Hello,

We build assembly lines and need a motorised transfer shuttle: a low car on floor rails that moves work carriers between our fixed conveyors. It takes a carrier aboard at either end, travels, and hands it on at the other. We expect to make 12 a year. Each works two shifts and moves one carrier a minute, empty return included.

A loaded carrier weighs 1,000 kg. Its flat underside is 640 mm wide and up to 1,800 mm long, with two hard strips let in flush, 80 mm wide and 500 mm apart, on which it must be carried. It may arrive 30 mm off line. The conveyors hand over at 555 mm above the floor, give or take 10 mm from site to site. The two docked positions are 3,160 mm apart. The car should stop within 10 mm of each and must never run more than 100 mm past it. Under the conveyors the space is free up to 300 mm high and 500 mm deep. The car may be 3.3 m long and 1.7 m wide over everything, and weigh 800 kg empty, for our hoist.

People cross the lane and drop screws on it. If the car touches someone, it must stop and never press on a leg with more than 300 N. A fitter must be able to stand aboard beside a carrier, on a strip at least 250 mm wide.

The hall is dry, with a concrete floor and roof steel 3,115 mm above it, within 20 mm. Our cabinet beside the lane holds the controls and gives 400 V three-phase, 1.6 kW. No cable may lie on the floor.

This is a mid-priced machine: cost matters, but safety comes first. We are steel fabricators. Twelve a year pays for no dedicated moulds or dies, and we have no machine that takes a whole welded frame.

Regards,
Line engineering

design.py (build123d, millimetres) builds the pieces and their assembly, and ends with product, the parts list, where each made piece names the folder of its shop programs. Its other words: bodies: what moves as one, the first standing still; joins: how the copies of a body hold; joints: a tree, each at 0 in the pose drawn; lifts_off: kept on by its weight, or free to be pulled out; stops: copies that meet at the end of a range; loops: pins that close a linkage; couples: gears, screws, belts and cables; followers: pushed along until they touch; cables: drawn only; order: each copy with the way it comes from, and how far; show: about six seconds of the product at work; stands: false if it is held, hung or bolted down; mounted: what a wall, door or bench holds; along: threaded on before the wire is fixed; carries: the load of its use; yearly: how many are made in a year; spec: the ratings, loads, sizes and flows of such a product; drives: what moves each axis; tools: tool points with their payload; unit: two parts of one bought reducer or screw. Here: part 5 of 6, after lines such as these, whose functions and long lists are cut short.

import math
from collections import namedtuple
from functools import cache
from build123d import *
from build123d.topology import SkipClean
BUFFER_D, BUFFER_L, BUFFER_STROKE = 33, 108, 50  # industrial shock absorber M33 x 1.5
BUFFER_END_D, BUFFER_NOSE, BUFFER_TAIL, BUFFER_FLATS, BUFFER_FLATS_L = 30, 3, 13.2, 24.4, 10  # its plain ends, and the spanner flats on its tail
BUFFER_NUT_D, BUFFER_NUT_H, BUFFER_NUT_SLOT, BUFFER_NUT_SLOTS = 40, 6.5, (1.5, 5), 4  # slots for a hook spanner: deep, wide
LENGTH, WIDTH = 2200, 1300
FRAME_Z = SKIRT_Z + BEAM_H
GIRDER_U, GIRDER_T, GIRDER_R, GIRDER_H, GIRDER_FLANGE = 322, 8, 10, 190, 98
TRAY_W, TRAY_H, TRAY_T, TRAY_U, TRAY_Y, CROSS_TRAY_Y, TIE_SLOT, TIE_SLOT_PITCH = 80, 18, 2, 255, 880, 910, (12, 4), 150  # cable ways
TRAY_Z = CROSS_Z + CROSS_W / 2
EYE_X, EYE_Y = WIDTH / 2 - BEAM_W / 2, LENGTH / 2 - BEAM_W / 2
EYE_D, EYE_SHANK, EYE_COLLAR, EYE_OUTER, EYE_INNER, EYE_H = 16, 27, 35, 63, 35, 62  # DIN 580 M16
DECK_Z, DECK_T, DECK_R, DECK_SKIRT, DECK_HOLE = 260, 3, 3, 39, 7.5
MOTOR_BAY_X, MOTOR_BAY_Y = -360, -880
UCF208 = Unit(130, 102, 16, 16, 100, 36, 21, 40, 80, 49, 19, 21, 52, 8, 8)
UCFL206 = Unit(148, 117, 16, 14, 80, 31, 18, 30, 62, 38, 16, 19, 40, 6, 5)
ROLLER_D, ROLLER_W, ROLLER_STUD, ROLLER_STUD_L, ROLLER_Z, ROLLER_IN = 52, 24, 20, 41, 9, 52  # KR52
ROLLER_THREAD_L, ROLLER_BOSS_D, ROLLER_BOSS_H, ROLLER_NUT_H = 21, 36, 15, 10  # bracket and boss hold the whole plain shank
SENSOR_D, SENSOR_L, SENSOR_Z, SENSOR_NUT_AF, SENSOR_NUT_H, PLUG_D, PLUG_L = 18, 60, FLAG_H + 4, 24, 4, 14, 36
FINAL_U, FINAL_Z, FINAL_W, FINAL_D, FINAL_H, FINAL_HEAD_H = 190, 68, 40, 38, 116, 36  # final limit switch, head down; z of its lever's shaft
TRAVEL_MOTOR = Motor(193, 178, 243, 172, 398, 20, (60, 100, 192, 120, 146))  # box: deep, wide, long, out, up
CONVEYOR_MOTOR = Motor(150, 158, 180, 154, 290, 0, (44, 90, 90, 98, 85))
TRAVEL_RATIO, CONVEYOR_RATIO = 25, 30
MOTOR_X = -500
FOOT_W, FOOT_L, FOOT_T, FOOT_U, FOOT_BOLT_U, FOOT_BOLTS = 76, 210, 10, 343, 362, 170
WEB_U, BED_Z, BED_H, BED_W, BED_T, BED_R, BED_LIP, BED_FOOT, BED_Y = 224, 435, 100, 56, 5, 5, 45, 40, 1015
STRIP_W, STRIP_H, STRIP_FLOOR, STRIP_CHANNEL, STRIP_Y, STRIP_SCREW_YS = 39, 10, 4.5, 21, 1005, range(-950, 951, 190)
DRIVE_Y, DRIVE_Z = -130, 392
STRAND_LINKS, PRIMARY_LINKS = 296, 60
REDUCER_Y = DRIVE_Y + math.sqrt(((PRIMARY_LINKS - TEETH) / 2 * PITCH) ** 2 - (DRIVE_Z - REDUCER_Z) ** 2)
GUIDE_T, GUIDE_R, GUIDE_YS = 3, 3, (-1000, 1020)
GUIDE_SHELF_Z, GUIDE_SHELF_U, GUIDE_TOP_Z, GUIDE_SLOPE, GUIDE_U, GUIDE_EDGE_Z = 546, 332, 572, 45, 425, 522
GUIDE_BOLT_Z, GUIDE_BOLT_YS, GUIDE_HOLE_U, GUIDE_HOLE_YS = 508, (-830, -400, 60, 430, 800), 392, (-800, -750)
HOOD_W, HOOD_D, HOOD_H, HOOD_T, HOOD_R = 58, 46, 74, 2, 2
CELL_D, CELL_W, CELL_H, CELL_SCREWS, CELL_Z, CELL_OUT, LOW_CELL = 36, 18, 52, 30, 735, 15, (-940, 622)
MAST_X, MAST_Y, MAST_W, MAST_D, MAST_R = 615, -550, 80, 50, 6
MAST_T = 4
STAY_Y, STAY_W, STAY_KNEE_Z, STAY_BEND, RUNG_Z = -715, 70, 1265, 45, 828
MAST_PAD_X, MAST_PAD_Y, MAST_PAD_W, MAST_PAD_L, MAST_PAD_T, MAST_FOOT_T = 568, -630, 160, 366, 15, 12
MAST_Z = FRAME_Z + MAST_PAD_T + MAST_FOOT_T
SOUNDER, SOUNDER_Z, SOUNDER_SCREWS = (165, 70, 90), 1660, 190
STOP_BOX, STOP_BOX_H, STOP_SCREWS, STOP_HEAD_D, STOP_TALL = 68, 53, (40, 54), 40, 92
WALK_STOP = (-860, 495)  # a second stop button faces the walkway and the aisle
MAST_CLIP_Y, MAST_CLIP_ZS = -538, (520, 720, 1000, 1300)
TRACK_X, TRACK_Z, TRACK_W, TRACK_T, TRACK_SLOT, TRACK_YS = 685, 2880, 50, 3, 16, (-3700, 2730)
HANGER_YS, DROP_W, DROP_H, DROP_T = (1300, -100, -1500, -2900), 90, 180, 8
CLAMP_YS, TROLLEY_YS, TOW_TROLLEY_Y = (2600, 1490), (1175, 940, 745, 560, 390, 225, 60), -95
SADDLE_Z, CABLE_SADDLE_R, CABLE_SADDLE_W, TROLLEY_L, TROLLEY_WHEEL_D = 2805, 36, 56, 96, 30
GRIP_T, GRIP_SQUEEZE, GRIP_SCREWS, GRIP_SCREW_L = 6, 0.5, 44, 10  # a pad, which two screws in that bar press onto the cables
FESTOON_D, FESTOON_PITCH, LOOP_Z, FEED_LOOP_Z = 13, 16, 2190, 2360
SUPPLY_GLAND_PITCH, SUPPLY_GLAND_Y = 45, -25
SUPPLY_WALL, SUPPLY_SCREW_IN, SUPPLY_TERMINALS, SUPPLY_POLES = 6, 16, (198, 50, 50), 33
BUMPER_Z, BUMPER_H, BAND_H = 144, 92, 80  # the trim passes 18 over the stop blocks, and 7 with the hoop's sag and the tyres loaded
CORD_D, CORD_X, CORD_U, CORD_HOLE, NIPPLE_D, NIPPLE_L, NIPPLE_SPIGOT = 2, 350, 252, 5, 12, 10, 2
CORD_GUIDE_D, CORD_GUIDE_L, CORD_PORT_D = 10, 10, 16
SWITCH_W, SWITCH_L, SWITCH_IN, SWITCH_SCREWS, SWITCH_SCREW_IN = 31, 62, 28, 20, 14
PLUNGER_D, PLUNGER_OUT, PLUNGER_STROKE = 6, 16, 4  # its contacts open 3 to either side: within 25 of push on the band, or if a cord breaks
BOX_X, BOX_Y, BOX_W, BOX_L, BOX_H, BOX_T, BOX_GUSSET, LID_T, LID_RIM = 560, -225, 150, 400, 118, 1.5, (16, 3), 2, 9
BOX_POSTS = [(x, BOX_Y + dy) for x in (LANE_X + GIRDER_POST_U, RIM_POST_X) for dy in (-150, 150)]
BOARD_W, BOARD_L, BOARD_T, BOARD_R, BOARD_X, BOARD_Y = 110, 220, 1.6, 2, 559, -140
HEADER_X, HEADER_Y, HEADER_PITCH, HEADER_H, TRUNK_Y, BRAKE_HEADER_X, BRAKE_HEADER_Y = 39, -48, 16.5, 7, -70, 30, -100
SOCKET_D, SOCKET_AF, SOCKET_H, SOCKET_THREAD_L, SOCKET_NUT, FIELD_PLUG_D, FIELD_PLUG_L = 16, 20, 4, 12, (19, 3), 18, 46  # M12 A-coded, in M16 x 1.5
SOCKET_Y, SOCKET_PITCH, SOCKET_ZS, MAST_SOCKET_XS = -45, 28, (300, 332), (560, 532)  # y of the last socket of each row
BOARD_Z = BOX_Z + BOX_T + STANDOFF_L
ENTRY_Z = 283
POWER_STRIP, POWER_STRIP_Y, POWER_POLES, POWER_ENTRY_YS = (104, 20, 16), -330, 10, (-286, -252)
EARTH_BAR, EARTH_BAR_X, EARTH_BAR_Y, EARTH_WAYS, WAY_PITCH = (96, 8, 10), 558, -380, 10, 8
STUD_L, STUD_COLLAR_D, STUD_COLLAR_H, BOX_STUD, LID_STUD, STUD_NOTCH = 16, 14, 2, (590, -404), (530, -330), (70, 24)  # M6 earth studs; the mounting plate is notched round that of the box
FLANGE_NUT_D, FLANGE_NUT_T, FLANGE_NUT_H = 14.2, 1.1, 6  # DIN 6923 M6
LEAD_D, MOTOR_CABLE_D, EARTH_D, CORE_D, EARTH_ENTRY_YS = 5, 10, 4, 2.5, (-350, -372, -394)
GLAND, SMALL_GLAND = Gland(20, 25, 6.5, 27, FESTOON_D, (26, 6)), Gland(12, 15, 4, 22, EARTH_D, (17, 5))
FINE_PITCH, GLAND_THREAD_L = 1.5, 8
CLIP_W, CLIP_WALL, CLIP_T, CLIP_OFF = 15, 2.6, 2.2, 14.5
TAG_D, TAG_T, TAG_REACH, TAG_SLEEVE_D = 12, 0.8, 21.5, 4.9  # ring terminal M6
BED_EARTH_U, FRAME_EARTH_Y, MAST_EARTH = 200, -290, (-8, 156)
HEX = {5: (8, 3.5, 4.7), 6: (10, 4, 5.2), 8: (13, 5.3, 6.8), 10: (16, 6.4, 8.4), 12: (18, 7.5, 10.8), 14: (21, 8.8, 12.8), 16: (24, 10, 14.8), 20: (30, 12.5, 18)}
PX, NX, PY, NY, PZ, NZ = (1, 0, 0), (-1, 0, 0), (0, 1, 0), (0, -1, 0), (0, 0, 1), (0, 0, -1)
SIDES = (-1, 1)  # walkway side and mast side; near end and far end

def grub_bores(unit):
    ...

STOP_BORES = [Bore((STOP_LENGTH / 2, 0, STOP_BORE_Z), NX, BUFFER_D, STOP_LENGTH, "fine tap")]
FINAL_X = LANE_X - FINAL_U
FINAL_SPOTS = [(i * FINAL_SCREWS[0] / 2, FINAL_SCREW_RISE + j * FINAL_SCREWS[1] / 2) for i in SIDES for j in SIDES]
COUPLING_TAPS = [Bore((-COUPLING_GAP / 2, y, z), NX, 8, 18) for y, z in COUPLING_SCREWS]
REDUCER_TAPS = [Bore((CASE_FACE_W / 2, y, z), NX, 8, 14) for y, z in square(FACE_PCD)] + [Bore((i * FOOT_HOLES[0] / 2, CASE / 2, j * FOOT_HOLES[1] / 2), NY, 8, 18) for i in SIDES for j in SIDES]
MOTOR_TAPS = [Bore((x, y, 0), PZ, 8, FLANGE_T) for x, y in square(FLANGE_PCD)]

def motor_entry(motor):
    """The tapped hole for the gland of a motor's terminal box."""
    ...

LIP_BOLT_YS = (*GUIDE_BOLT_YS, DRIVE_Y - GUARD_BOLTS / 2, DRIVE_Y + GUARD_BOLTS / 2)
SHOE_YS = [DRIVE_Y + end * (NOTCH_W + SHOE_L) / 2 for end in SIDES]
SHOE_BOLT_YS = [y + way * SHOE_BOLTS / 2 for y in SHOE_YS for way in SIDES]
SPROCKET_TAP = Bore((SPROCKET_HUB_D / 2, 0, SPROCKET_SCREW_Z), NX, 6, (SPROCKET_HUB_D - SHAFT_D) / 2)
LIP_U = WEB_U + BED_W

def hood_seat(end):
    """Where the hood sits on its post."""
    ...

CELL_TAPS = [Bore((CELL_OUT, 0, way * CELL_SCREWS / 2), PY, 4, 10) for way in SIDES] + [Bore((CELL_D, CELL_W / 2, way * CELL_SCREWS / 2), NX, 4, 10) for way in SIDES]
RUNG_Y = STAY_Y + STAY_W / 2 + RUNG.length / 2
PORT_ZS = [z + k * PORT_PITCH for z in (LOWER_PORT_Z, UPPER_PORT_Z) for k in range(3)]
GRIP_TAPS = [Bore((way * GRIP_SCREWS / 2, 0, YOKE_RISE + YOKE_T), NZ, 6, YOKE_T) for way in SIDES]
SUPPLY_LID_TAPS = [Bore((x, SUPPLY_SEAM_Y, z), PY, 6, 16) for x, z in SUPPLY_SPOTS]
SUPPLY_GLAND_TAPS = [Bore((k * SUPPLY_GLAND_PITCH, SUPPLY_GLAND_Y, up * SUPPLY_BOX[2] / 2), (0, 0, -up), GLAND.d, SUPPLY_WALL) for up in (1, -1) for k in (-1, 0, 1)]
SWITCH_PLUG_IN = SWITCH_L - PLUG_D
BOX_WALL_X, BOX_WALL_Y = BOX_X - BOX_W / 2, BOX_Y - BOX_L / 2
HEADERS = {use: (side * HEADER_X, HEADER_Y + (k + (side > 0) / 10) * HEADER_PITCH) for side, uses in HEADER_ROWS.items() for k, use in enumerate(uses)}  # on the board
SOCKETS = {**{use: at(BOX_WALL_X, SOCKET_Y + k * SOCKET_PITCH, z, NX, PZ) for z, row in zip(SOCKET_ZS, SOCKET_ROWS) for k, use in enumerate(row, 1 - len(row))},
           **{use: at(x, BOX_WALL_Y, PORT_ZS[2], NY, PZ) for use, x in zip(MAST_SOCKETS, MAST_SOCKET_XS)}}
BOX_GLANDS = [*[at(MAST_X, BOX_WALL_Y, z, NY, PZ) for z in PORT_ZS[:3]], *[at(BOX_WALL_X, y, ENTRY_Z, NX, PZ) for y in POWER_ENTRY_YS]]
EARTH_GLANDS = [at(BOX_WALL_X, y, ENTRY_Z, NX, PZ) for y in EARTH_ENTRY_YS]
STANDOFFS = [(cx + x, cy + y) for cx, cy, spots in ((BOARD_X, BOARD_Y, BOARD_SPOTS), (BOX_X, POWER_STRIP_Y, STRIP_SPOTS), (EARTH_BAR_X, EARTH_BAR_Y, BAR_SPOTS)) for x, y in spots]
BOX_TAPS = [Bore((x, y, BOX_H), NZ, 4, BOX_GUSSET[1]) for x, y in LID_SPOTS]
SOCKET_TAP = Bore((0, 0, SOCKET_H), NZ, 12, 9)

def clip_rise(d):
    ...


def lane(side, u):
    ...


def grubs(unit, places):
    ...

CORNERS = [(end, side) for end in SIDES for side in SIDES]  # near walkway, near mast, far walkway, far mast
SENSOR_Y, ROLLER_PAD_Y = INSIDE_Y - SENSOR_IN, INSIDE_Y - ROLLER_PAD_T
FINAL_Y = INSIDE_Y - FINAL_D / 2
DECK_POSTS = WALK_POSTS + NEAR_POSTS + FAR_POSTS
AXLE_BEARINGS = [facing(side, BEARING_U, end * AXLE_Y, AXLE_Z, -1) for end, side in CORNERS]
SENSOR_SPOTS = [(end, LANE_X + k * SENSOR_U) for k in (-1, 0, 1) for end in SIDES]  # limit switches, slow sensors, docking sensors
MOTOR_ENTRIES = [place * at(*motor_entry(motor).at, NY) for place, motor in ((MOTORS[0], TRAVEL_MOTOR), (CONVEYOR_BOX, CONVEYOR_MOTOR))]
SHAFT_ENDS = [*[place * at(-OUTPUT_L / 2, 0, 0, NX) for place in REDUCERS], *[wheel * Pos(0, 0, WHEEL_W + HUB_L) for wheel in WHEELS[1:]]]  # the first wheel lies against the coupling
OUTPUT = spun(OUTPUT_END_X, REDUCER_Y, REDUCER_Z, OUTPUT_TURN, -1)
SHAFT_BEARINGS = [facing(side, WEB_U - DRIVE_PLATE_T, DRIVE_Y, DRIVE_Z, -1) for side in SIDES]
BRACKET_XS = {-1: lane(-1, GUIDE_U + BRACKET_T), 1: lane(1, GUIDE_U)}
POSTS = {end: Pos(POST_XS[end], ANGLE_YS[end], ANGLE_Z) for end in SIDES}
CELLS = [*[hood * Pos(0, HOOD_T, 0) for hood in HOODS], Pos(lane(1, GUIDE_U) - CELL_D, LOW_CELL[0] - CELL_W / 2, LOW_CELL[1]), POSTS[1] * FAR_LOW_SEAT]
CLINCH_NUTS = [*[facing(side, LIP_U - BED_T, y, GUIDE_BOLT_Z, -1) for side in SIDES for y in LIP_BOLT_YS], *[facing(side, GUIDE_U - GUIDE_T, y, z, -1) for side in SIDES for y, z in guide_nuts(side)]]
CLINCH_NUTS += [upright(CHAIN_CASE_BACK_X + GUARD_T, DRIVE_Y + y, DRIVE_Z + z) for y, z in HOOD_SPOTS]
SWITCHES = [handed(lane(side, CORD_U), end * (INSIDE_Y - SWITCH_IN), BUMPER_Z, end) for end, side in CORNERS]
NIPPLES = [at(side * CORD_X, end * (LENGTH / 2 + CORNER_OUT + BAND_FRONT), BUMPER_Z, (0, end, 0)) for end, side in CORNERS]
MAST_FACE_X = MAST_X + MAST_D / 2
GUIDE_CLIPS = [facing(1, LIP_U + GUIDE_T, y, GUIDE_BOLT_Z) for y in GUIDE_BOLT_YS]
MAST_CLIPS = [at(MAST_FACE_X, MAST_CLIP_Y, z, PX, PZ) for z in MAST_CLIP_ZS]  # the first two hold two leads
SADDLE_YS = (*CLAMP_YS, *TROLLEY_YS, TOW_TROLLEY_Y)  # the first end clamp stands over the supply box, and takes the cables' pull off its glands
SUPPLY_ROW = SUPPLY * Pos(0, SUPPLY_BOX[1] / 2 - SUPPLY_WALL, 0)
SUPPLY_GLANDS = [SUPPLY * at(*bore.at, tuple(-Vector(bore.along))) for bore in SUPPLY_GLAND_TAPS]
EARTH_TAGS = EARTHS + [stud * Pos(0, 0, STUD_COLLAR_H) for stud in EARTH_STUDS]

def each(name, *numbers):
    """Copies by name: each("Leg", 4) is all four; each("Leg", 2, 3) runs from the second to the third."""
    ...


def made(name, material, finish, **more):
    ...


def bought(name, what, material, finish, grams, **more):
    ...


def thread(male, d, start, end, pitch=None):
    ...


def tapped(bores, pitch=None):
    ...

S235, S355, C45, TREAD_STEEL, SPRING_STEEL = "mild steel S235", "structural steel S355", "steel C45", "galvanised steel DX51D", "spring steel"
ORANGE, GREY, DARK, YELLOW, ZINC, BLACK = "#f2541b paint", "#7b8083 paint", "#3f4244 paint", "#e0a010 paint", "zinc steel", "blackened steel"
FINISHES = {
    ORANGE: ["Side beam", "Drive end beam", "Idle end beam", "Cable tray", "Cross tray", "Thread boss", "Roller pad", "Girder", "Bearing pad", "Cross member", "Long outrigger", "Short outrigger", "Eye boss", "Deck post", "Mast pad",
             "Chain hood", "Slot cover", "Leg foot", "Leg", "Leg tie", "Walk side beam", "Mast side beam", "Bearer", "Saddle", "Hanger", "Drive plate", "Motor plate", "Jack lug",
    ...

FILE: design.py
FASTENERS = {  # set screws, and bolts from M8 up in tapped holes, go in with thread-locking compound; all that touch plastics, and the earth bolts, go in dry
    "ISO4017 M14x30": ["Axle bearing bolt"], "ISO4017 M14x40": ["Shaft bearing bolt"], "ISO4017 M16x65": ["Idler bolt"], "ISO4017 M16x80": ["Torque bolt"], "ISO4017 M12x20": ["Roller bracket bolt", "Leg bolt"],
    "ISO4017 M12x25": ["Mast bolt"], "ISO4017 M12x35": ["Foot bolt"], "ISO4017 M10x25": ["End bolt", "Torque bracket bolt"], "ISO4017 M10x35": ["Hanger bolt"], "ISO4017 M10x45": ["Nose bolt"],
    "ISO4762 M8x20": ["Torque arm bolt"], "ISO4762 M8x25": ["Coupling screw"], "ISO4017 M8x25": ["Motor bolt", "Reducer bolt"], "ISO4017 M8x50": ["Jack screw"], "ISO4762 M6x30": ["Supply lid screw"], "ISO4762 M5x45": ["Final limit screw"],
    "ISO4017 M6x10": ["Cell post bolt", "Earth bolt", "Coupling guard bolt", "Hood bolt", "Clip bolt", "Spare bolt"], "ISO4017 M6x16": ["Guide bolt", "Bracket bolt"], "ISO4017 M6x20": ["Guard bolt"], "ISO4017 M6x25": ["Shoe bolt"],
    "ISO4017 M6x12": ["Sweep bolt", "Sensor plate bolt", "Shelf bolt", "Corner bolt", "Reflector post bolt", "Chain case bolt"],
    "ISO7380 M6x20": ["Clamp screw"], "ISO7380 M6x16": ["Deck screw", "Box screw"], "ISO7380 M6x10": ["Cover screw"], "ISO7380 M5x14": ["Reflector screw"], "ISO10642 M4x16": ["Strip screw"],
    "ISO4762 M4x8": ["Sounder screw", "Stop screw", "Lid screw"], "ISO4762 M4x12": ["Low cell screw"], "ISO4762 M4x14": ["Cell screw"], "ISO4762 M4x35": ["Switch screw"], "ISO4762 M3x10": ["Board screw"],
    "ISO4026 M8x8": ["Axle grub screw"], "ISO4026 M6x6": ["Shaft grub screw"], "ISO4026 M6x10": ["Sprocket set screw"], "ISO2338 10x40": ["Rail dowel"],
    "ISO7040 M16": ["Idler nut", "Torque nut"], "ISO7040 M14": ["Shaft bearing nut"], "ISO7040 M12": ["Foot nut"], "ISO7040 M10": ["Hanger nut"], "ISO7040 M6": ["Clamp nut"], "ISO4032 M8": ["Jack nut"],
    "CLINCH M6": ["Clinch nut"], "STANDOFF M3x12": ["Standoff"], "ISO7089 M12": ["Leg washer"], "ISO7089 M10": ["Torque bracket washer", "Hanger washer"], "ISO7089 M8": ["Reducer washer"],
}
AXLE_UNIT, SHAFT_UNIT = "ball bearing unit UCF208 in a square flange, bore 40", "ball bearing unit UCFL206 in an oval flange, bore 30"
TRACK_ROLLER, IDLER_UNIT = "stud-type track roller KR52 PP", "idler sprocket 10B-1, 15 teeth, with sealed ball bearing, bore 16"
FESTOON = "festoon system on C-rail 50 x 50 x 3, with adjustable roof hangers, trolleys on ball bearings, end clamps, cable grips and terminal box 400 V 16 A with sealed lid, IP66"
CORD_SWITCH, ENCLOSURE = "rope safety switch, opens on slack and on pull, 2 NC, 24 V 1 A, spring 13 N at mid-stroke and 2 N/mm, M12 plug", "sheet steel terminal box 400 x 150 x 120 with sealed lid and an M6 earth stud in each, IP66"
ABSORBER, PROXIMITY = "industrial shock absorber M33 x 1.5, stroke 50, 310 N m", "inductive proximity sensor M18, 8 mm, 24 V, M12 plug"
BRAKE_MOTOR = "IEC brake motor 80 B14, 750 W, 1400 rpm, 400 V, with thermal protector in its star point and spring brake 8 N m 24 V"
FINAL_LIMIT = "limit switch EN 50041 with roller lever, spring return, 2 NC with positive opening, 24 V 3 A, M12 plug"


def gearmotor(name, motor, ratio, grams, cover, box):
    reducer = f"worm gearbox size 63, {ratio} to 1, hollow shaft 25, for IEC 80 B14"
    return {**bought(f"{name} reducer", reducer, "aluminium", "#1d3557 paint", 3700, threads=tapped(REDUCER_TAPS)),
            **bought(f"{name} worm wheel", reducer, "bronze on a cast iron hub", "bronze", 1700),
            **bought(f"{name} worm", reducer, "case-hardened steel", "steel", 1000),
            **bought(f"{name} motor", BRAKE_MOTOR, "aluminium", "#8a8d8c paint", grams[0], threads=tapped(MOTOR_TAPS)),
            **bought(f"{name} stator", BRAKE_MOTOR, "electrical steel and copper", "copper", grams[1]),
            **bought(f"{name} rotor", BRAKE_MOTOR, "steel", "steel", grams[2]),
            **bought(f"{name} brake", BRAKE_MOTOR, "steel and copper", ZINC, 1500),
            **bought(f"{name} motor cover", BRAKE_MOTOR, "mild steel", cover, grams[3]),
            **bought(f"{name} motor box", BRAKE_MOTOR, "aluminium", box, grams[4], threads=tapped([motor_entry(motor)], FINE_PITCH))}


PIECES = {
    **{name: entry for finish, names in FINISHES.items() for n in names for name, entry in made(n, S235, finish).items()},
    **{name: entry for n in ("Walkway", "Near deck", "Far deck", "Centre cover") for name, entry in made(n, TREAD_STEEL, ZINC).items()},
    **{name: entry for n in ("Drive axle", "Idle axle", "Stub shaft", "Cross shaft", "Output shaft") for name, entry in made(n, C45, "steel").items()},
    **made("Wheel centre", C45, DARK),
    **made("Stop block", S235, DARK, threads=tapped(STOP_BORES, FINE_PITCH)),
    **made("Torque bracket", S355, ORANGE),
    **made("Torque lug", S355, ORANGE),
    **made("Wear strip", "HDPE", "black plastic"),  # ultra-high molecular weight grade
    **made("Return shoe", "HDPE", "black plastic"),  # ultra-high molecular weight grade
    **made("Bumper band", SPRING_STEEL, "#d9c23c paint"),
    **made("Junction board", "FR4", "green plastic"),
    **{name: {"bought": size} for size, names in FASTENERS.items() for name in names},
    **gearmotor("Travel", TRAVEL_MOTOR, TRAVEL_RATIO, (4200, 5600, 3300, 1100, 900), "#0a55b0 paint", "black paint"),
    **gearmotor("Conveyor", CONVEYOR_MOTOR, CONVEYOR_RATIO, (3000, 4600, 2800, 800, 350), "#77797a paint", DARK),
    **bought("Crown plug", BRAKE_MOTOR, "PA6", "#e6dcc8 plastic", 6),
    **bought("Motor box gland", "cable gland M20 x 1.5, cable 6 to 12 mm, brass", "brass", "nickel", 35, threads=[thread(True, GLAND.d, (0, 0, 0), (0, 0, -GLAND_THREAD_L), FINE_PITCH)]),
    **bought("Buffer", ABSORBER, "steel", BLACK, 494, threads=[thread(True, BUFFER_D, (0, 0, -BUFFER_NOSE), (0, 0, BUFFER_TAIL - BUFFER_L), FINE_PITCH)]),
    **bought("Buffer rod", ABSORBER, "hardened steel", "bright steel", 104),
    **bought("Buffer nut", "slotted lock nut M33 x 1.5, 40 x 6.5, for a shock absorber", "steel", BLACK, 20, threads=[thread(False, BUFFER_D, (0, 0, 0), (0, 0, BUFFER_NUT_H), FINE_PITCH)]),
    **bought("Eye bolt", "eye bolt DIN580 M16, 700 kg", "steel", BLACK, 280, threads=[thread(True, EYE_D, (0, 0, 0), (0, 0, -EYE_SHANK))]),
    **bought("Axle bearing", AXLE_UNIT, "cast iron", "green paint", 1620),
    **bought("Axle bearing ring", AXLE_UNIT, "bearing steel 100Cr6", "bright steel", 280, threads=tapped(grub_bores(UCF208))),
    **bought("Shaft bearing", SHAFT_UNIT, "cast iron", "green paint", 790),
    **bought("Shaft bearing ring", SHAFT_UNIT, "bearing steel 100Cr6", "bright steel", 140, threads=tapped(grub_bores(UCFL206))),
    **bought("Wheel key", "parallel key DIN6885 A 10 x 8 x 50", C45, "steel", 30),
    **bought("Coupling key", "parallel key DIN6885 A 10 x 8 x 36", C45, "steel", 21),
    **bought("Coupling", "tapped half of a two-piece rigid clamp coupling 67 x 95, bore 35, 1000 N m", C45, BLACK, 860, threads=tapped(COUPLING_TAPS)),
    **bought("Coupling cap", "keyed half of a two-piece rigid clamp coupling 67 x 95, bore 35, 1000 N m", C45, BLACK, 770),
    **bought("Reducer key", "parallel key DIN6885 A 8 x 7 x 50", C45, "steel", 21),
    **bought("Sprocket key", "parallel key DIN6885 A 8 x 7 x 25", C45, "steel", 10),
    **bought("Tyre", "cast-on wheel tread 160 x 50 - 130, 92 Shore A, 650 kg", "polyurethane", "#7a4a1e plastic", 410),
    **bought("Lock washer", "spring lock washer DIN 127 M10", "spring steel", ZINC, 3),
    **bought("Guide roller stud", TRACK_ROLLER, "bearing steel 100Cr6", "steel", 200, threads=[thread(True, ROLLER_STUD, (0, 0, ROLLER_W + 1 + ROLLER_STUD_L), (0, 0, ROLLER_W + 1 + ROLLER_STUD_L - ROLLER_THREAD_L), FINE_PITCH)]),
    **bought("Guide roller", TRACK_ROLLER, "bearing steel 100Cr6", "bright steel", 250),
    **bought("Roller nut", "thin hexagon nut ISO8675 M20 x 1.5", "steel", ZINC, 35, threads=[thread(False, ROLLER_STUD, (0, 0, 0), (0, 0, ROLLER_NUT_H), FINE_PITCH)]),
    **bought("Limit switch", "inductive safety sensor M18, two OSSD outputs that are on while no metal is near, 24 V, M12 plug", "brass", "nickel", 75, threads=[thread(True, SENSOR_D, (0, 0, 0), (0, 0, SENSOR_L), 1)]),
    **{name: entry for n, contact in (("Slow sensor", "NC"), ("Docking sensor", "NO"))
       for name, entry in bought(n, f"{PROXIMITY}, PNP {contact}", "brass", "nickel", 75, threads=[thread(True, SENSOR_D, (0, 0, 0), (0, 0, SENSOR_L), 1)]).items()},
    **bought("Sensor nut", "thin nut M18 x 1", "brass", "nickel", 8, threads=[thread(False, SENSOR_D, (0, 0, 0), (0, 0, SENSOR_NUT_H), 1)]),
    **bought("Final limit switch", FINAL_LIMIT, "zinc", "#2f4a6b paint", 330),
    **bought("Final limit lever", FINAL_LIMIT, "steel", ZINC, 70),
    **bought("Torque bush", "bonded rubber-metal bush 16 x 40 x 40/45, 3 kN radial", "steel and rubber", "black rubber", 170),
    **bought("Sprocket", "sprocket 10B-1, 15 teeth, hardened, bore 30, keyway 8", C45, "steel", 530, threads=tapped([SPROCKET_TAP])),
    **bought("Primary chain", f"roller chain 10B-1, simplex, {PRIMARY_LINKS} pitches", "steel", BLACK, 900),
    **bought("Carrying chain", f"roller chain 10B-1 with straight side plates, {STRAND_LINKS} pitches", "steel", BLACK, 4700),
    **bought("Idler", IDLER_UNIT, "steel", "steel", 270),
    **bought("Idler ring", IDLER_UNIT, "bearing steel 100Cr6", "bright steel", 45),
    **bought("Reflector", "prism reflector 44 with centre hole", "acrylic", "#8d9092 plastic", 12),
    **bought("Photocell", "retro-reflective photocell 24 V 1 W, PNP, with M12 plug", "ABS", "black plastic", 45, threads=tapped(CELL_TAPS)),
    **bought("Grommet", "push-in cable grommet 20 x 15 for a wall of 4", "rubber", "black rubber", 2),
    **bought("Post plug", "push-in blind grommet 12 for a wall of 4", "rubber", "black rubber", 1),
    **bought("Cable gland", "cable gland M20 x 1.5, cable 7 to 13 mm, nylon", "PA6", "light grey plastic", 13, threads=[thread(True, GLAND.d, (0, 0, 0), (0, 0, -GLAND_THREAD_L), FINE_PITCH)]),
    **bought("Motor gland", "cable gland M20 x 1.5, cable 6 to 12 mm, nylon", "PA6", "light grey plastic", 13, threads=[thread(True, GLAND.d, (0, 0, 0), (0, 0, -GLAND_THREAD_L), FINE_PITCH)]),
    **bought("Gland nut", "gland locknut M20 x 1.5, nylon", "PA6", "light grey plastic", 2, threads=[thread(False, GLAND.d, (0, 0, 0), (0, 0, GLAND.nut[1]), FINE_PITCH)]),
    **bought("Earth gland", "cable gland M12 x 1.5, cable 3 to 6.5 mm, nylon", "PA6", "light grey plastic", 4, threads=[thread(True, SMALL_GLAND.d, (0, 0, 0), (0, 0, -GLAND_THREAD_L), FINE_PITCH)]),
    **bought("Earth gland nut", "gland locknut M12 x 1.5, nylon", "PA6", "light grey plastic", 1, threads=[thread(False, SMALL_GLAND.d, (0, 0, 0), (0, 0, SMALL_GLAND.nut[1]), FINE_PITCH)]),
    **bought("Socket", "panel socket M12 A, 4 poles, 4 A, front mount, with flying leads", "brass", "nickel", 20,
             threads=[thread(True, SOCKET_D, (0, 0, 0), (0, 0, -SOCKET_THREAD_L), FINE_PITCH), *tapped([SOCKET_TAP], 1)]),
    **bought("Socket nut", "socket locknut M16 x 1.5", "brass", "nickel", 3, threads=[thread(False, SOCKET_D, (0, 0, 0), (0, 0, SOCKET_NUT[1]), FINE_PITCH)]),
    **bought("Lead plug", "cable plug M12 A, 4 poles, 4 A, straight, moulded onto its lead", "PA6 and brass", "black plastic", 15, threads=[thread(True, SOCKET_TAP.d, (0, 0, 0), (0, 0, 1 - SOCKET_TAP.depth), 1)]),
    **bought("Large clip", "cushioned steel cable clip for two leads of 5, hole M6", "steel", ZINC, 11),
    **bought("Small clip", "cushioned steel cable clip for one lead of 5, hole M6", "steel", ZINC, 8),
    **bought("Earth tag", "crimp ring terminal M6, 1.5-2.5 mm2", "copper, tinned", "tin", 1),
    **bought("Sounder", "warning sounder 24 V 3 W", "ABS", "black plastic", 450),
    **bought("Emergency stop", "emergency stop station 68 x 68, 40 mm head, 2 NC, 24 V 3 A", "PC", "yellow plastic", 180),
    **bought("Festoon track", FESTOON, "galvanised steel", ZINC, 26000),
    **bought("Track hanger", FESTOON, "galvanised steel", ZINC, 1130),
    **bought("Track clamp", FESTOON, "galvanised steel", ZINC, 1120),
    **bought("End clamp", FESTOON, "galvanised steel", ZINC, 700, threads=tapped(GRIP_TAPS)),
    **bought("Cable trolley", FESTOON, "galvanised steel", ZINC, 650, threads=tapped(GRIP_TAPS)),
    **bought("Tow trolley", FESTOON, "galvanised steel", ZINC, 1100, threads=tapped(GRIP_TAPS)),
    **bought("Cable grip", FESTOON, "PA6", "black plastic", 10),
    **bought("Grip screw", FESTOON, "steel", ZINC, 4, threads=[thread(True, 6, (0, 0, 0), (0, 0, -GRIP_SCREW_L))]),
    **bought("Supply box", FESTOON, "polyester", "#cfc6b0 plastic", 2900, threads=tapped(SUPPLY_GLAND_TAPS, FINE_PITCH) + tapped(SUPPLY_LID_TAPS)),
    **bought("Supply strap", FESTOON, "galvanised steel", ZINC, 950),
    **bought("Supply lid", FESTOON, "polyester", "#cfc6b0 plastic", 1100),
    **bought("Supply terminals", FESTOON, "PA6 and brass", "grey plastic", 380),
    **bought("Supply gland", "cable gland M20 x 1.5, cable 10 to 14 mm, IP68, nylon", "PA6", "black plastic", 13, threads=[thread(True, GLAND.d, (0, 0, 0), (0, 0, -GLAND_THREAD_L), FINE_PITCH)]),
    **bought("Cord switch", CORD_SWITCH, "PA6-GF30", "red plastic", 90),
    **bought("Cord plunger", CORD_SWITCH, "stainless steel", "steel", 12),
    **bought("Cord guide", "screw-in wire guide M10, bore 5, hardened", "steel", BLACK, 14, threads=[thread(True, CORD_GUIDE_D, (0, 0, 0), (0, 0, -CORD_GUIDE_L))]),
    **bought("Cord nipple", "adjustable end stop for 2 mm wire rope", "brass", "nickel", 9),
    **bought("Edge trim", "rubber edge trim 14 x 16 for sheet of 1 to 2 mm, self-gripping, cut to length", "rubber EPDM", "black rubber", 490),
    **bought("Terminal box", ENCLOSURE, "mild steel", "light grey paint", 2200, threads=tapped(BOX_TAPS)),
    **bought("Box lid", ENCLOSURE, "mild steel", "light grey paint", 1000),
    **bought("Earth stud", ENCLOSURE, "mild steel", "copper plated steel", 5, threads=[thread(True, 6, (0, 0, STUD_COLLAR_H), (0, 0, STUD_L))]),
    **bought("Earth nut", "serrated flange nut M6, class 8, zinc plated, DIN 6923", "steel", ZINC, 4, threads=[thread(False, 6, (0, 0, 0), (0, 0, FLANGE_NUT_H))]),
    **bought("Sealing washer", "plastic washer M6, 6.4 x 18 x 1.6, wide, nylon", "PA6", "white plastic", 0.4),
    **bought("Power terminals", "panel terminal block with fixing ears, 10 poles, 2.5 mm2, 500 V 24 A", "PA6 and brass", "white plastic", 40),
    **bought("Earth bar", "earth terminal bar with fixing ears, 10 ways, 6 mm2", "brass", "brass", 60),
}
for dark_head in ("Leg bolt", "Leg washer"):
    PIECES[dark_head]["finish"] = BLACK

# Rails: 3 x 400 V from the fixed cabinet's two inverters, 1.9 A each and 3.5 A at peak, each behind a 6 A breaker, on a 4G1.5
#   festoon cable to the power terminals and on by a motor cable with two brake cores.
# Earth: ten conductors, each in a way of its own on the earth bar: three from the festoon, two to the motors, the leads to the bolts of bed, chassis and mast,
#   on bare metal, and those to the bare studs of the terminal box and its lid.
# 24 V DC, 2.6 A, behind a 4 A fuse in the cabinet, on the third festoon cable (25G0.5) to the junction board.
#   There a 0.5 A resettable fuse feeds the six position sensors.
# Brakes: 24 V 25 W each, on two cores of their own. The cabinet's brake contactors open both poles, so that no single short holds a brake off;
#   a diode with a 47 V zener across each coil lets it close in about 40 ms.
# Inputs, each by its own lead from a keyed socket of the box: at each end a slow sensor, a docking sensor, a limit switch (both OSSDs). Output: the sounder.
#   Slow sensors and limit switches give their signal over clear track and lose it over a flag, so that a broken lead or a lost supply slows or stops the car.
#   M12 pins to IEC 60947-5-2: a slow sensor's NC output is on pin 2, a docking sensor's NO output on pin 4.
#   The slow sensor stays over its flag from 500 before a dock, and the car creeps at 100 mm/s; it is docked only with the docking sensor on as well.
# Stop circuit: four cord switches, both final limit switches and both emergency stops, two channels in series on the board, to the cabinet's safety controller,
#   which takes the torque off both inverters and drops both brakes. The loaded car then stops within 130 of the bumper's 345.
# Speed check: the safety controller times the gap in the limit switch's signal over the check flag, 300 to 200 before the dock. It trips under 0.6 s, over 1.5 s,
#   or if no gap comes within 3 s of creeping toward a dock: a car that has missed the slow-down stands 70 short of the dock.
# Final limits: plain contacts that need no sensor, fuse or timer. They open 20 past a dock, and a creeping car stands 11 later, short of the buffers;
#   a key switch at the cabinet lets it creep back.
def cable(d, finish, points):
    """points: (x, y, z, direction) on the car, or with another body's name after them."""
    return {"d": d, "finish": finish, "through": [[p[4] if len(p) > 4 else "car", list(p[:3]), list(p[3])] for p in points]}


HEADER_Z, TERMINAL_Z, WAY_Z = BOARD_Z + BOARD_T + HEADER_H, BOARD_Z + POWER_STRIP[2] / 2, BOARD_Z + EARTH_BAR[2] / 2
RUN_Z, CROSS_RUN_Z = TRAY_Z + TRAY_T + LEAD_D / 2 + 0.5, TRAY_Z - TRAY_H + TRAY_T + LEAD_D / 2 + 0.5
PHASE_XS, BRAKE_XS = ([BOX_X + k * WAY_PITCH for k in poles] for poles in ((0.5, 3.5), (-4, -2)))  # the middle of each motor's three poles, and of each brake's two
TROLLEY_BODIES = [f"trolley {k + 1}" for k in range(len(TROLLEY_YS))] + ["tow trolley"]


def festoon(k):
    x, r, bend = TRACK_X + (k - 1) * FESTOON_PITCH, CABLE_SADDLE_R + FESTOON_D / 2, 3 * FESTOON_D
    terminal, face = SUPPLY_ROW * Pos((k - 1) * SUPPLY_GLAND_PITCH, -SUPPLY_TERMINALS[1], SUPPLY_TERMINALS[2] / 2), MAST_Y + MAST_W / 2
    points = [(*point, "track") for point in (on(terminal, way=(0, -0.6, 1)), on(SUPPLY_GLANDS[k], -GLAND_THREAD_L - 2), on(SUPPLY_GLANDS[k], GLAND.h + 10))]
    saddles = list(zip(SADDLE_YS, ("track", "track", *TROLLEY_BODIES)))
    for n, (y, body) in enumerate(saddles):
        middle, belly = (y + saddles[n - 1][0]) / 2, (saddles[n - 1][0] - y) / 2 - 16
        if n == 1:
            points += [(x, middle, FEED_LOOP_Z, NY, body)]
        elif n:
            points += [(x, middle + belly, LOOP_Z + belly, NZ, saddles[n - 1][1]), (x, middle - belly, LOOP_Z + belly, PZ, body)]
        points += [(x, y + r, SADDLE_Z, PZ, body), (x, y, SADDLE_Z + r, NY, body), (x, y - r, SADDLE_Z, NZ, body)]
    high, low, down = PORT_ZS[5 - k], PORT_ZS[k], MAST_Y - MAST_W / 2 + MAST_T + 8 + k * (FESTOON_D + 0.5)
    points += [(x, TOW_TROLLEY_Y - r - 10, high + 130, NZ), (x + (MAST_X - TRACK_X) / 2, face + 200, high - 30, (-0.3, -1, 0)), (MAST_X, face + GLAND.h + 15, high, NY), (MAST_X, down + bend, high, NY), (MAST_X, down, high - bend, NZ),
               (MAST_X, down, low + bend, NZ), (MAST_X, down + bend, low, PY), (MAST_X, face + 4, low, PY), (MAST_X, BOX_WALL_Y + 12, low, PY)]
    pole = POWER_STRIP_Y - POWER_STRIP[1] / 2
    ends = [[(MAST_X, EARTH_BAR_Y - 8, low, PY), (PHASE_XS[1], pole, TERMINAL_Z, (-1.3, 1, 0))], [(PHASE_XS[0], pole, TERMINAL_Z + 4, (-1, 2, -1))], [(BOARD_X, BOARD_Y + TRUNK_Y, HEADER_Z, (0, 1, -1))]]
    return cable(FESTOON_D, "#1f5fa8 rubber", points + ends[k])


def on(place, z=0, way=PZ):
    """A point of a cable on the axis of a socket, gland or plug."""
    return *(place * Pos(0, 0, z)).position, way_of(place, way)


def flying_lead(use):
    """From a socket's back to a keyed header of the board; the plug is drawn as the lead's end"""
    x, y = BOARD_X + HEADERS[use][0], BOARD_Y + HEADERS[use][1]
    back = (SOCKETS[use] * Pos(0, 0, -SOCKET_THREAD_L - 10)).position
    toward = Vector(x - back.X, y - back.Y, 0)
    loop = (back.X + 0.6 * toward.X + 12, back.Y + 0.6 * toward.Y, max(back.Z, HEADER_Z + 43), tuple(toward))
    return cable(CORE_D, "black plastic", [on(SOCKETS[use], -SOCKET_THREAD_L, NZ), loop, (x, y, HEADER_Z, NZ)])


def field_lead(use, points):
    return cable(LEAD_D, "grey rubber", [on(SOCKETS[use], SOCKET_H + FIELD_PLUG_L), *points])


def tray_run(use, end, x):
    """Down from a socket, and along the cable tray to one end."""
    y, z, along = SOCKETS[use].position.Y, SOCKETS[use].position.Z, (0, end, 0)
    return [(BOX_WALL_X - 78, y, z - 28, NZ), (x, y + end * 110, RUN_Z, along), (x, end * TRAY_Y, RUN_Z, along)]


def cross_run(use, end, k, to_x):
    """As the k-th lead of the cable tray, and on along a cross tray."""
    x, y = lane(1, TRAY_U - 4 - 7 * k), end * (CROSS_TRAY_Y + 22 - 7 * k)
    return [*tray_run(use, end, x), (x - 45, y, CROSS_RUN_Z, NX), (to_x + 55, y, CROSS_RUN_Z, NX)]


def sensor_lead(use, k, end, x):
    top = SENSOR_Z + SENSOR_L + PLUG_L
    return field_lead(use, [*cross_run(use, end, k, x), (x, end * (CROSS_TRAY_Y + TRAY_W / 2), TRAY_Z + 8, (0, end, 0)), (x, end * SENSOR_Y, top + 40, NZ), (x, end * SENSOR_Y, top, NZ)])


def final_lead(use, end):
    top = FINAL_Z - FINAL_HEAD_H / 2 + FINAL_H + PLUG_L
    return field_lead(use, [*cross_run(use, end, 4, FINAL_X), (FINAL_X, end * (CROSS_TRAY_Y + TRAY_W / 2), TRAY_Z + 14, (0, end, 0.6)), (FINAL_X, end * (FINAL_Y - 24), top + 30, (0, end, 0)),
                            (FINAL_X, end * FINAL_Y, top + 6, NZ), (FINAL_X, end * FINAL_Y, top, NZ)])


def switch_lead(k, end, side):
    use, (x, y, z) = f"BUMPER_{k + 1}", (SWITCHES[k] * Pos(0, -SWITCH_PLUG_IN, SWITCH_W / 2 + PLUG_L)).position
    run = cross_run(use, end, 3, x + 10) if side < 0 else tray_run(use, end, x + 7)
    return field_lead(use, [*run, (x, y - end * 24, z + 32, (0, end, 0)), (x, y, z + 8, NZ), (x, y, z, NZ)])

def cell_lead(use, end, off, last):
    """Up from a socket, through the clips under the guide's shelf, and out below its flange; off: beside the other lead in a clip."""
    y, along = SOCKETS[use].position.Y, (0, end, 0)
    x, z = lane(1, LIP_U + GUIDE_T + clip_rise(2 * LEAD_D)), GUIDE_BOLT_Z + CLIP_OFF + off
    ys = [clip_y for clip_y in GUIDE_BOLT_YS[::end] if end * (clip_y - y) > 0]
    return field_lead(use, [(BOX_WALL_X - 76, y, SOCKET_ZS[1] + 26, PZ), (BOX_WALL_X - 78, y, BED_Z, PZ), *[(x, clip_y + way * end * CLIP_W, z, along) for clip_y in ys for way in SIDES],
                            (lane(1, GUIDE_U - 60), ys[-1] + end * (60 + 3 * off), GUIDE_EDGE_Z - 14, PX), (lane(1, GUIDE_U), ys[-1] + end * (60 + 3 * off), GUIDE_EDGE_Z - 14, PX), *last])


def under_hood(end):
    x, y, z = (POSTS[end] * hood_seat(end) * Pos(CELL_D / 2, HOOD_T + CELL_W / 2, -end * CELL_H / 2)).position
    return [(x + 26, y - end * 50, GUIDE_EDGE_Z + 10, (0, end, 1)), (x + 20, y + end * 30, CELL_Z - 100, PZ), (x, y, z - 14, PZ), (x, y, z, PZ)]


def under_far_post():
    x, y, z = (CELLS[3] * Pos(CELL_D / 2, CELL_W / 2, -CELL_H / 2)).position
    return [(x + 4, y - 130, GUIDE_EDGE_Z - 14, PY), (x, y - 24, GUIDE_EDGE_Z - 14, PY), (x, y, GUIDE_EDGE_Z + 10, PZ), (x, y, z, PZ)]


def motor_cable(k, points):
    gland = BOX_GLANDS[3 + k]
    return cable(MOTOR_CABLE_D, "grey rubber", [(PHASE_XS[k], POWER_STRIP_Y + POWER_STRIP[1] / 2, TERMINAL_Z, PY), on(gland, -14), on(gland, GLAND.h + 4), *points, on(MOTOR_ENTRIES[k], -GLAND_THREAD_L, NZ)])


def mast_lead(use, off, clips, start):
    """Down the mast's far face through its clips, and between the posts to a socket."""
    spots = [(MAST_FACE_X + clip_rise(LEAD_D * (1 + (z in MAST_CLIP_ZS[:2]))), MAST_CLIP_Y - CLIP_OFF + off * (z in MAST_CLIP_ZS[:2]), z - way * CLIP_W, NZ) for z in clips[::-1] for way in SIDES]
    x, y, z, _ = end = on(SOCKETS[use], SOCKET_H + FIELD_PLUG_L, NZ)
    return cable(LEAD_D, "grey rubber", [*start, *spots, (MAST_FACE_X + 10, MAST_Y - MAST_W / 2, z + 90, (0, -1, -1)), (MAST_X, RUNG_Y + 4 * off, z + 50, (-1, 0, -0.5)), (x, MAST_Y - 30, z, PY), end])


def brake_lead(side):
    x, y, pole = BOARD_X + side * BRAKE_HEADER_X, BOARD_Y + BRAKE_HEADER_Y, BRAKE_XS[side > 0]
    return cable(LEAD_D, "grey rubber", [(x, y, HEADER_Z, PZ), (x, y - 22, HEADER_Z + 32, NY), (pole, POWER_STRIP_Y + POWER_STRIP[1] / 2, TERMINAL_Z + 4, (0, -2, -1))])


def earth_way(k, way):
    """Where a conductor leaves the k-th way of the earth bar, toward +y or -y."""
    return EARTH_BAR_X + (k - (EARTH_WAYS - 1) / 2) * WAY_PITCH, EARTH_BAR_Y + way * EARTH_BAR[1] / 2, WAY_Z, (0, way, 0)


def earth_core(k, way, points):
    return cable(CORE_D, "#6aa82a rubber", [earth_way(k, way), *points])


def earth_wire(k, points):
    """Ends in the k-th ring terminal."""
    tag = EARTH_TAGS[k] * Pos(TAG_REACH, 0, TAG_SLEEVE_D / 2)
    return cable(EARTH_D, "#6aa82a rubber", [*points, (*tag.position, way_of(tag, NX))])


def earth_lead(k, way, points):
    return earth_wire(k, [earth_way(2 - k, way), on(EARTH_GLANDS[k], -10), on(EARTH_GLANDS[k], SMALL_GLAND.h + 2), *points])


def bumper_cord(k, end, side):
    """Coated wire rope from a switch's eye to its nipple."""
    along, eye, nipple = (0, end, 0), (SWITCHES[k] * Pos(0, PLUNGER_OUT + PLUNGER_D, 0)).position, NIPPLES[k].position
    mouth, hole = Vector(eye.X, end * (LENGTH / 2 + HEX[CORD_GUIDE_D][1]), BUMPER_Z), nipple - Vector(along) * NIPPLE_SPIGOT
    way = (hole - mouth).normalized()
    return cable(CORD_D, "black plastic", [(*eye, along, f"cord switch {k + 1}"), (*mouth, along), (*(mouth + way * 10), tuple(way)), (*(hole - way * 10), tuple(way)), (*hole, along), on(NIPPLES[k], NIPPLE_L)])


def way_of(place, way=PZ):
    return tuple(round(v, 4) for v in (place * Pos(*way)).position - place.position)


TRAVEL_GLAND, CONVEYOR_GLAND = (on(entry, GLAND.h)[:3] for entry in MOTOR_ENTRIES)
BAY_Y, MOTOR_RUN_X = -CROSS_TRAY_Y - 24, lane(1, TRAY_U + 20)  # where the travel motor's cable crosses the car, and where it lies in the cable tray
CABLES = [
    *[festoon(k) for k in range(3)],
    motor_cable(0, [(MOTOR_RUN_X + 14, -340, RUN_Z + 30, (-0.4, -1, -0.8)), (MOTOR_RUN_X, -440, RUN_Z + 3, NY), (MOTOR_RUN_X, -TRAY_Y, RUN_Z + 3, NY), (MOTOR_RUN_X - 70, BAY_Y, CROSS_RUN_Z + 3, NX),
                    (lane(-1, GIRDER_U - 110), BAY_Y, CROSS_RUN_Z + 3, NX), (lane(-1, GIRDER_U), BAY_Y, FRAME_Z + 7, NX), (MOTOR_BAY_X + 20, BAY_Y, FRAME_Z + 14, (-1, 0, 0.2)),
                    (MOTOR_BAY_X - 34, MOTOR_BAY_Y - 120, DECK_Z, (-0.2, -1, 0.3)), (MOTOR_X + 10, -EYE_Y - 15, DECK_Z + 60, (-1, 0, 0.6)),
                    (TRAVEL_GLAND[0] + 36, TRAVEL_GLAND[1] - 40, TRAVEL_GLAND[2] - 14, (-1, 0, 0.5)), (*TRAVEL_GLAND, PY)]),
    motor_cable(1, [(lane(1, 180), -300, RUN_Z + 30, (-1, -0.4, 0)), (CONVEYOR_GLAND[0] + 70, -320, RUN_Z + 40, NX), (CONVEYOR_GLAND[0] - 10, -220, CONVEYOR_GLAND[2] - 10, PY), (*CONVEYOR_GLAND, PY)]),
    *[sensor_lead(f"{kind}_{'NEAR' if end < 0 else 'FAR'}", 2 - n // 2, end, x) for n, (kind, (end, x)) in enumerate(zip(2 * ["LIMIT"] + 2 * ["SLOW"] + 2 * ["DOCK"], SENSOR_SPOTS))],
    final_lead("FINAL_NEAR", -1),
    final_lead("FINAL_FAR", 1),
    *[switch_lead(k, end, side) for k, (end, side) in enumerate(CORNERS)],
    field_lead("WALK_STOP", [*cross_run("WALK_STOP", -1, -2, lane(-1, GIRDER_U - 40)), (lane(-1, GIRDER_U), BAY_Y - 10, FRAME_Z + 5, NX), (MOTOR_BAY_X + 14, BAY_Y - 10, FRAME_Z + 8, NX), (MOTOR_BAY_X - 14, BAY_Y + 6, DECK_Z, PZ),
                             (BRACKET_XS[-1] - STOP_BOX_H / 2, WALK_STOP[0], WALK_STOP[1] - STOP_BOX, PZ), (BRACKET_XS[-1] - STOP_BOX_H / 2, WALK_STOP[0], WALK_STOP[1] - STOP_BOX / 2, PZ)]),
    cell_lead("CELL_NEAR", -1, LEAD_D / 2, under_hood(-1)),
    cell_lead("CELL_NEAR_LOW", -1, -LEAD_D / 2, [(lane(1, GUIDE_U + 36), LOW_CELL[0] + 70, GUIDE_TOP_Z, PZ), (lane(1, GUIDE_U - CELL_D / 2), LOW_CELL[0] + 35, LOW_CELL[1], NY), (lane(1, GUIDE_U - CELL_D / 2), LOW_CELL[0] + CELL_W / 2, LOW_CELL[1], NY)]),
    cell_lead("CELL_FAR", 1, -LEAD_D / 2, under_hood(1)),
    cell_lead("CELL_FAR_LOW", 1, LEAD_D / 2, under_far_post()),
    mast_lead("MAST_STOP", -LEAD_D / 2, MAST_CLIP_ZS[:2], [(MAST_FACE_X + 12, RUNG_Y + STOP_BOX / 2, RUNG_Z, PY)]),
    mast_lead("SOUNDER", LEAD_D / 2, MAST_CLIP_ZS, [(MAST_FACE_X + 12, MAST_Y - 24, SOUNDER_Z - SOUNDER[0] / 2, NZ)]),
    *[flying_lead(use) for use in SOCKETS],
    *[brake_lead(side) for side in SIDES],
    *[earth_core(5 + k, 1, [(EARTH_BAR_X - 6 + 8 * k, POWER_STRIP_Y, TERMINAL_Z + 20, PY), (BOX_WALL_X + 16, POWER_ENTRY_YS[k], ENTRY_Z + 4, NX)]) for k in range(2)],
    *[earth_core(7 + k, -1, [(MAST_X - 8, BOX_WALL_Y + 14, PORT_ZS[2 - k], (1, -1, 0))]) for k in range(3)],
    earth_lead(0, 1, [(BOX_WALL_X - 70, -335, ENTRY_Z - 20, (-1, 0.6, -0.7)), (MOTOR_RUN_X + 11, -290, RUN_Z + 25, (0, 1, -0.6)), (MOTOR_RUN_X + 11, -220, RUN_Z, PY), (MOTOR_RUN_X + 11, 40, RUN_Z, PY), (lane(1, BED_EARTH_U + 30), REDUCER_Y - 110, DRIVE_Z - 60, PZ)]),
    earth_lead(1, 1, [(BOX_WALL_X - 42, EARTH_ENTRY_YS[1], ENTRY_Z - 26, NZ), (lane(1, FOOT_BOLT_U), FRAME_EARTH_Y - 42, FRAME_Z + 5, PY)]),
    earth_lead(2, -1, [(BOX_WALL_X - 42, EARTH_ENTRY_YS[2] - 4, ENTRY_Z - 18, NZ), (BOX_WALL_X - 10, BOX_WALL_Y + 14, MAST_Z - 2, PX), (MAST_PAD_X - 34, BOX_WALL_Y + 6, MAST_Z, PX)]),
    earth_wire(3, [earth_way(3, -1)]),
    earth_wire(4, [earth_way(4, 1), (LID_STUD[0] + 20, EARTH_BAR_Y + 24, WAY_Z + 24, PZ), (LID_STUD[0] + 12, LID_STUD[1], WAY_Z + 55, PY),  # with slack to lay the lid beside the box
                   (LID_STUD[0] + 12, BOX_Y, WAY_Z + 55, PY), (LID_STUD[0] + 6, BOX_Y + 20, WAY_Z + 72, PZ), (LID_STUD[0], BOX_Y, WAY_Z + 90, NY)]),
    *[bumper_cord(k, end, side) for k, (end, side) in enumerate(CORNERS)],
]


def put(copies, way=PZ, travel=300, **more):
    return {"put": [copies] if isinstance(copies, str) else copies, "from": list(way), "travel": travel, **more}


def both(name, count, way=1, travel=60):
    """Copies that go in from each side in turn, count to a side; way -1: from the lane's middle."""
    return [put(each(name, k * count + 1, (k + 1) * count), (side * way, 0, 0), travel) for k, side in enumerate(SIDES)]


def at_corners(name, count, way, travel=60):
    return [put(each(name, k * count + 1, (k + 1) * count), way(end, side), travel) for k, (end, side) in enumerate(CORNERS)]


def at_ends(name, count, travel=20):
    """Copies that go onto the inner face of each end beam in turn."""
    return [put(each(name, k * count + 1, (k + 1) * count), (0, -end, 0), travel) for k, end in enumerate(SIDES)]


def steer(copies, *moves):
    """A way in of several straight moves, listed from the place outward."""
    return {"put": [copies] if isinstance(copies, str) else copies, "path": [list(move) for move in moves]}


def group(name, steps):
    return {"group": name, "steps": steps}


def outward(end, side):
    return side, 0, 0


def endward(end, side):
    return 0, end, 0


def amidships(end, side):
    return 0, -end, 0


def motor_parts(name):
    return [f"{name} {part}-1" for part in ("motor", "stator", "rotor", "brake", "motor cover", "motor box")]


def reducer_parts(name):
    return [f"{name} {part}-1" for part in ("reducer", "worm wheel", "worm")]


def grub_steps(name, unit, places, k):
    return [put(f"{name}-{n}", way_of(grubs(unit, places)[n - 1]), 20) for n in (2 * k - 1, 2 * k)]


def end_bolt_steps(k):
    return [put(f"{name}-{k}", way_of(SHAFT_ENDS[k - 1]), travel) for name, travel in (("End washer", 20), ("Lock washer", 20), ("End bolt", 40))]


def axle_steps(axle, first):
    steps = [put(axle)]
    for k, side in zip((first, first + 1), SIDES):
        way = (side, 0, 0)
        steps += [put([f"Axle bearing-{k}", f"Axle bearing ring-{k}"], way, 420), *grub_steps("Axle grub screw", UCF208, AXLE_BEARINGS, k), put(f"Wheel key-{k}", PZ, 20), put(f"@wheel {k}", way, 320)]
        steps += end_bolt_steps(k + 1) if k > 1 else []
    return steps


def nose_steps(k, end, side):
    return [put(f"Nose block-{k}"), put(f"Nose plate-{2 * k - 1}", (-side, 0, 0), 20), put(f"Nose plate-{2 * k}", (side, 0, 0), 20)]


def grips(first, last):
    return [*each("Cable grip", first, last), *each("Grip screw", 2 * first - 1, 2 * last)]


FESTOON_FIXED = ["Festoon track-1", *each("Track clamp", len(HANGER_YS)), *each("End clamp", 2), *grips(1, 2), "Supply strap-1", "Supply box-1", "Supply terminals-1"]
GUIDES, CHAIN_BEAMS = ["Walk side guide-1", "Mast side guide-1"], ["Walk side beam-1", "Mast side beam-1"]
ORDER = [  # deck posts are tacked through the decks' holes, and the leg frames with the bed bolted between the legs, so that they fit without shims
    *[group(f"track module {k}", [put(f"Guide strip-{k}"), put(each("Gauge tie", 2 * k - 1, 2 * k), PX, 20), put(f"Plain strip-{k}", PX, 20),
                                  put([*each("Rail bar", 2 * k - 1, 2 * k), f"Keeper bar-{k}"], PZ, 40), put(each("Stop block", 5 - 2 * k, 6 - 2 * k), PZ, 40)]) for k in (1, 2)],
    group("chassis", [
        put("Girder-1"), put([*each("Cross member", 3), *each("Cross tray", 2)], PX, 40), put("Girder-2", PX, 40), *at_corners("Bearing pad", 1, lambda end, side: (-side, 0, 0), 30),
        put(each("Long outrigger", 3), NX, 120), put(each("Short outrigger", 3), PX, 120), put("Drive end beam-1", NY, 80), put("Idle end beam-1", PY, 80), *both("Side beam", 1, travel=80),
        put("Cable tray-1", PZ, 30), put(each("Thread boss", 2), PZ, 30), put("Roller pad-1", PY, 30), put("Roller pad-2", NY, 30),
        put(each("Eye boss", 4), PZ, 30), put("Mast pad-1", PZ, 30), put(each("Deck post", len(DECK_POSTS + BOX_POSTS)), PZ, 50)]),
    *[group(f"leg frame {k}", [put(f"Leg tie-{k}"), put(each("Leg foot", 2 * k - 1, 2 * k), NZ, 20), put(each("Leg", 2 * k - 1, 2 * k), PZ, 40)]) for k in (1, 2)],
    *[group(f"chain beam {k + 1}", [put(CHAIN_BEAMS[k]), put(f"Drive plate-{k + 1}", (-side, 0, 0), 30)]) for k, side in enumerate(SIDES)],  # each plate is welded all round before a bearer stands beside it
    group("bed", [
        put("@chain beam 1"), put(each("Bearer", 4), PX, 30), put("@chain beam 2", PX, 30), *both("Jack lug", 1, -1, 40),
        put([*each("Saddle", 2), "Motor plate-1"], NZ, 60), put([*each("Jack lug", 3, 4), "Chain hood-1", "Slot cover-1"], NZ, 80), *at_corners("Hanger", 1, outward, 30)]),
    *[group(f"nose {k}", nose_steps(k, end, side)) for k, (end, side) in enumerate(CORNERS, 1)],
    group("torque stay", [put("Torque bracket-1"), put("Torque lug-1", NZ, 20)]),
    *[group(f"roller bracket {k}", [put(f"Roller bracket-{k}"), put(f"Roller boss-{k}", PZ, 20)]) for k in (1, 2)],
    group("panel", [put("Mounting plate-1"), put(each("Standoff", len(STANDOFFS)), NZ, 15)]),
    group("lid", [put(["Box lid-1", "Earth stud-2"]), put("Earth tag-5", NZ, 20), put("Earth nut-2", NZ, 20)]),
    group("mast", [
        put("Long post-1"), put("Rung-1", NY, 30), put("Short post-1", NY, 30), put("Mast brace-1", PX, 70), put("Mast arm-1", PZ, 60), put("Mast cap-1", PZ, 20), put("Tow pin-1", PZ, 20), put("Mast foot-1", NZ, 20),
        put([*each("Grommet", 3), *each("Cable gland", 4, 6)], PY, 20), put("Post plug-1", NY, 20), put("Earth tag-3", PZ, 20), put("Earth bolt-3", PZ, 20), put(["Sounder-1", "Emergency stop-1"], PX, 20), put([*each("Sounder screw", 2), *each("Stop screw", 2)], PX, 70),
        put([*each("Large clip", len(GUIDE_CLIPS) + 1, len(GUIDE_CLIPS) + 2), *each("Small clip", 2)], PX, 20), put(each("Clip bolt", len(MAST_CLIPS)), PX, 20)]),
    *[group(f"wheel {k}", [put(f"Wheel centre-{k}"), put(f"Tyre-{k}", (-side, 0, 0), 60)]) for k, (_, side) in enumerate(CORNERS, 1)],
    group("torque arm", [put("Torque arm-1"), put("Bush housing-1", PX, 20), put("Torque bush-1", PX, 50), put("Torque bolt-1", NX, 90)]),
    group("stub", [put("Stub shaft-1"), put(["Coupling key-2", "Reducer key-1"], PZ, 20)]),
    group("travel gear", [
        put(reducer_parts("Travel")), put([*motor_parts("Travel"), "Crown plug-1"], PZ, 60), put("Motor box gland-1", NY, 15), put(each("Motor bolt", 4), NZ, 28), put("@stub", PX, 130), *end_bolt_steps(1),
        put("@torque arm", PX, 90), put(each("Torque arm bolt", 4), PX, 90), put("@torque stay", PX, 160), put("Torque nut-1", PX, 30)]),
    group("drive set", [*axle_steps("Drive axle-1", 1), put("Coupling key-1", PZ, 20)]),
    group("idle set", axle_steps("Idle axle-1", 3)),
    group("shaft set", [
        put("Cross shaft-1"), put("Sprocket key-3", PY, 20), put("Sprocket-3", PX, 240), put(["Shaft bearing-1", "Shaft bearing ring-1"], NX, 120), put(["Shaft bearing-2", "Shaft bearing ring-2"], PX, 120),
        *[step for k in (1, 2) for step in grub_steps("Shaft grub screw", UCFL206, SHAFT_BEARINGS, k)], put(each("Sprocket key", 2), PY, 20), *both("Sprocket", 1), put(each("Sprocket set screw", 3), PY, 30)]),
    group("output set", [put("Output shaft-1"), put(["Sprocket key-4", "Reducer key-2"], way_of(OUTPUT, PX), 20), put("Sprocket-4", PX, 50), put("Sprocket set screw-4", way_of(OUTPUT, PX), 30)]),
    group("conveyor gear", [put(reducer_parts("Conveyor")), put(motor_parts("Conveyor"), NY, 60), put("Motor box gland-2", NY, 15), put(each("Motor bolt", 5, 8), PY, 28), put("@output set", PX, 130), *end_bolt_steps(2)]),
    *[group(f"guide {k}", [put(guide), put(each("Clinch nut", 2 * len(LIP_BOLT_YS) + 4 * k - 3, 2 * len(LIP_BOLT_YS) + 4 * k), (-side, 0, 0), 10)]) for k, guide, side in zip((1, 2), GUIDES, SIDES)],
    group("case back", [put("Chain case back-1"), put(each("Clinch nut", len(CLINCH_NUTS) - 1, len(CLINCH_NUTS)), PX, 10)]),
    group("conveyor", [
        put("@bed"), *both("Clinch nut", len(LIP_BOLT_YS), -1, 10), put("Earth tag-1", NZ, 20), put("Earth bolt-1", NZ, 20),
        put("@shaft set", NZ, 120), *both("Shaft bearing bolt", 2, 1, 45), *both("Shaft bearing nut", 2, -1, 30), put("@conveyor gear", NZ, 200), put(each("Reducer washer", 4), PZ, 10), put(each("Reducer bolt", 4), PZ, 40),
        *[step for k, (end, side) in enumerate(CORNERS, 1) for step in (
            put(f"@nose {k}", (0, end, 0), 180), put(f"Clamp bar-{k}", (-side, 0, 0), 30), put(each("Nose bolt", 2 * k - 1, 2 * k), (-side, 0, 0)),
            put([f"Idler-{k}", f"Idler ring-{k}"], (0, end, 0), 110), put(each("Nose spacer", 2 * k - 1, 2 * k), (0, end, 0), 80), put(f"Idler bolt-{k}", (side, 0, 0), 80), put(f"Idler nut-{k}", (-side, 0, 0), 40))],
        *[step for k, (end, side) in enumerate(CORNERS, 5) for step in (
            put(f"Snub spacer-{k - 4}", (side, 0, 0), 70), put([f"Idler-{k}", f"Idler ring-{k}"], (0, end * 0.2, -1), 150), put(f"Idler bolt-{k}", (side, 0, 0), 80), put(f"Idler nut-{k}", (-side, 0, 0), 40))],
        *both("Return shoe", len(SHOE_YS)), put(each("Shoe bolt", 2 * len(SHOE_BOLT_YS)), NZ, 30),
        put(each("Wear strip", 2), PZ, 20), put(each("Strip screw", 2 * len(STRIP_SCREW_YS)), PZ, 20), {"put": ["Primary chain-1", *each("Carrying chain", 2)], "in_place": "opened"},
        put("@case back", NZ, 170), put(each("Chain case bolt", 3, 4), NZ, 20), put(each("Hood bolt", 2), NX, 30),
        put(each("Jack nut", 2), PZ, 40), put(each("Jack nut", 3, 4), NZ, 20), put(each("Jack screw", 3), NY, 60), put("Jack screw-4", PY, 60), put("Centre cover-1", PZ, 40), put(each("Cover screw", 8), PZ, 20),
        put(["@guide 1", "@guide 2"], PZ, 100), put(each("Large clip", len(GUIDE_CLIPS)), PX, 20), *both("Guide bolt", len(GUIDE_BOLT_YS), travel=20),
        *both("Snub guard", 1, travel=60), *[steer(f"Guard-{k}", (10 * side, 0, 0), (0, 0, -20), (60 * side, 0, 0)) for k, side in enumerate(SIDES, 1)], *both("Guard bolt", 2, travel=20)]),
    *[group(f"bumper {k}", [put(f"Bumper band-{k}"), put(f"Edge trim-{2 * k - 1}", PZ, 30), put(f"Edge trim-{2 * k}", NZ, 30)]) for k in (1, 2)],
    group("car", [
        put("@chassis"), *at_corners("Rail sweep", 1, amidships, 20), *at_ends("Groove sweep", 1), *at_corners("Sweep bolt", 2, amidships, 20), put(each("Sweep bolt", 9, 10), PY, 20), put(each("Sweep bolt", 11, 12), NY, 20),
        put("@roller bracket 1", PY, 30), put("@roller bracket 2", NY, 30), *at_ends("Roller bracket bolt", 2, 30),
        *[put([f"Guide roller stud-{k}", f"Guide roller-{k}"], NZ, 60) for k in (1, 2)], steer(each("Roller nut", 2), (0, 0, 40), (-45, 0, 0), (0, 0, 200)),
        put(each("Sensor plate", 6), NZ, 150), *[put(each("Sensor plate bolt", 2 * k + 1, 2 * k + 2), (0, -end, 0), 20) for k, (end, _) in enumerate(SENSOR_SPOTS)],
        put(each("Sensor nut", 6), PZ, 30), put([*each("Limit switch", 2), *each("Slow sensor", 2), *each("Docking sensor", 2)], NZ, 110), put(each("Sensor nut", 7, 12), NZ, 50),
        *[put([f"Final limit switch-{k}", f"Final limit lever-{k}"], NZ, 200) for k in (1, 2)], *at_ends("Final limit screw", len(FINAL_SPOTS), 50),
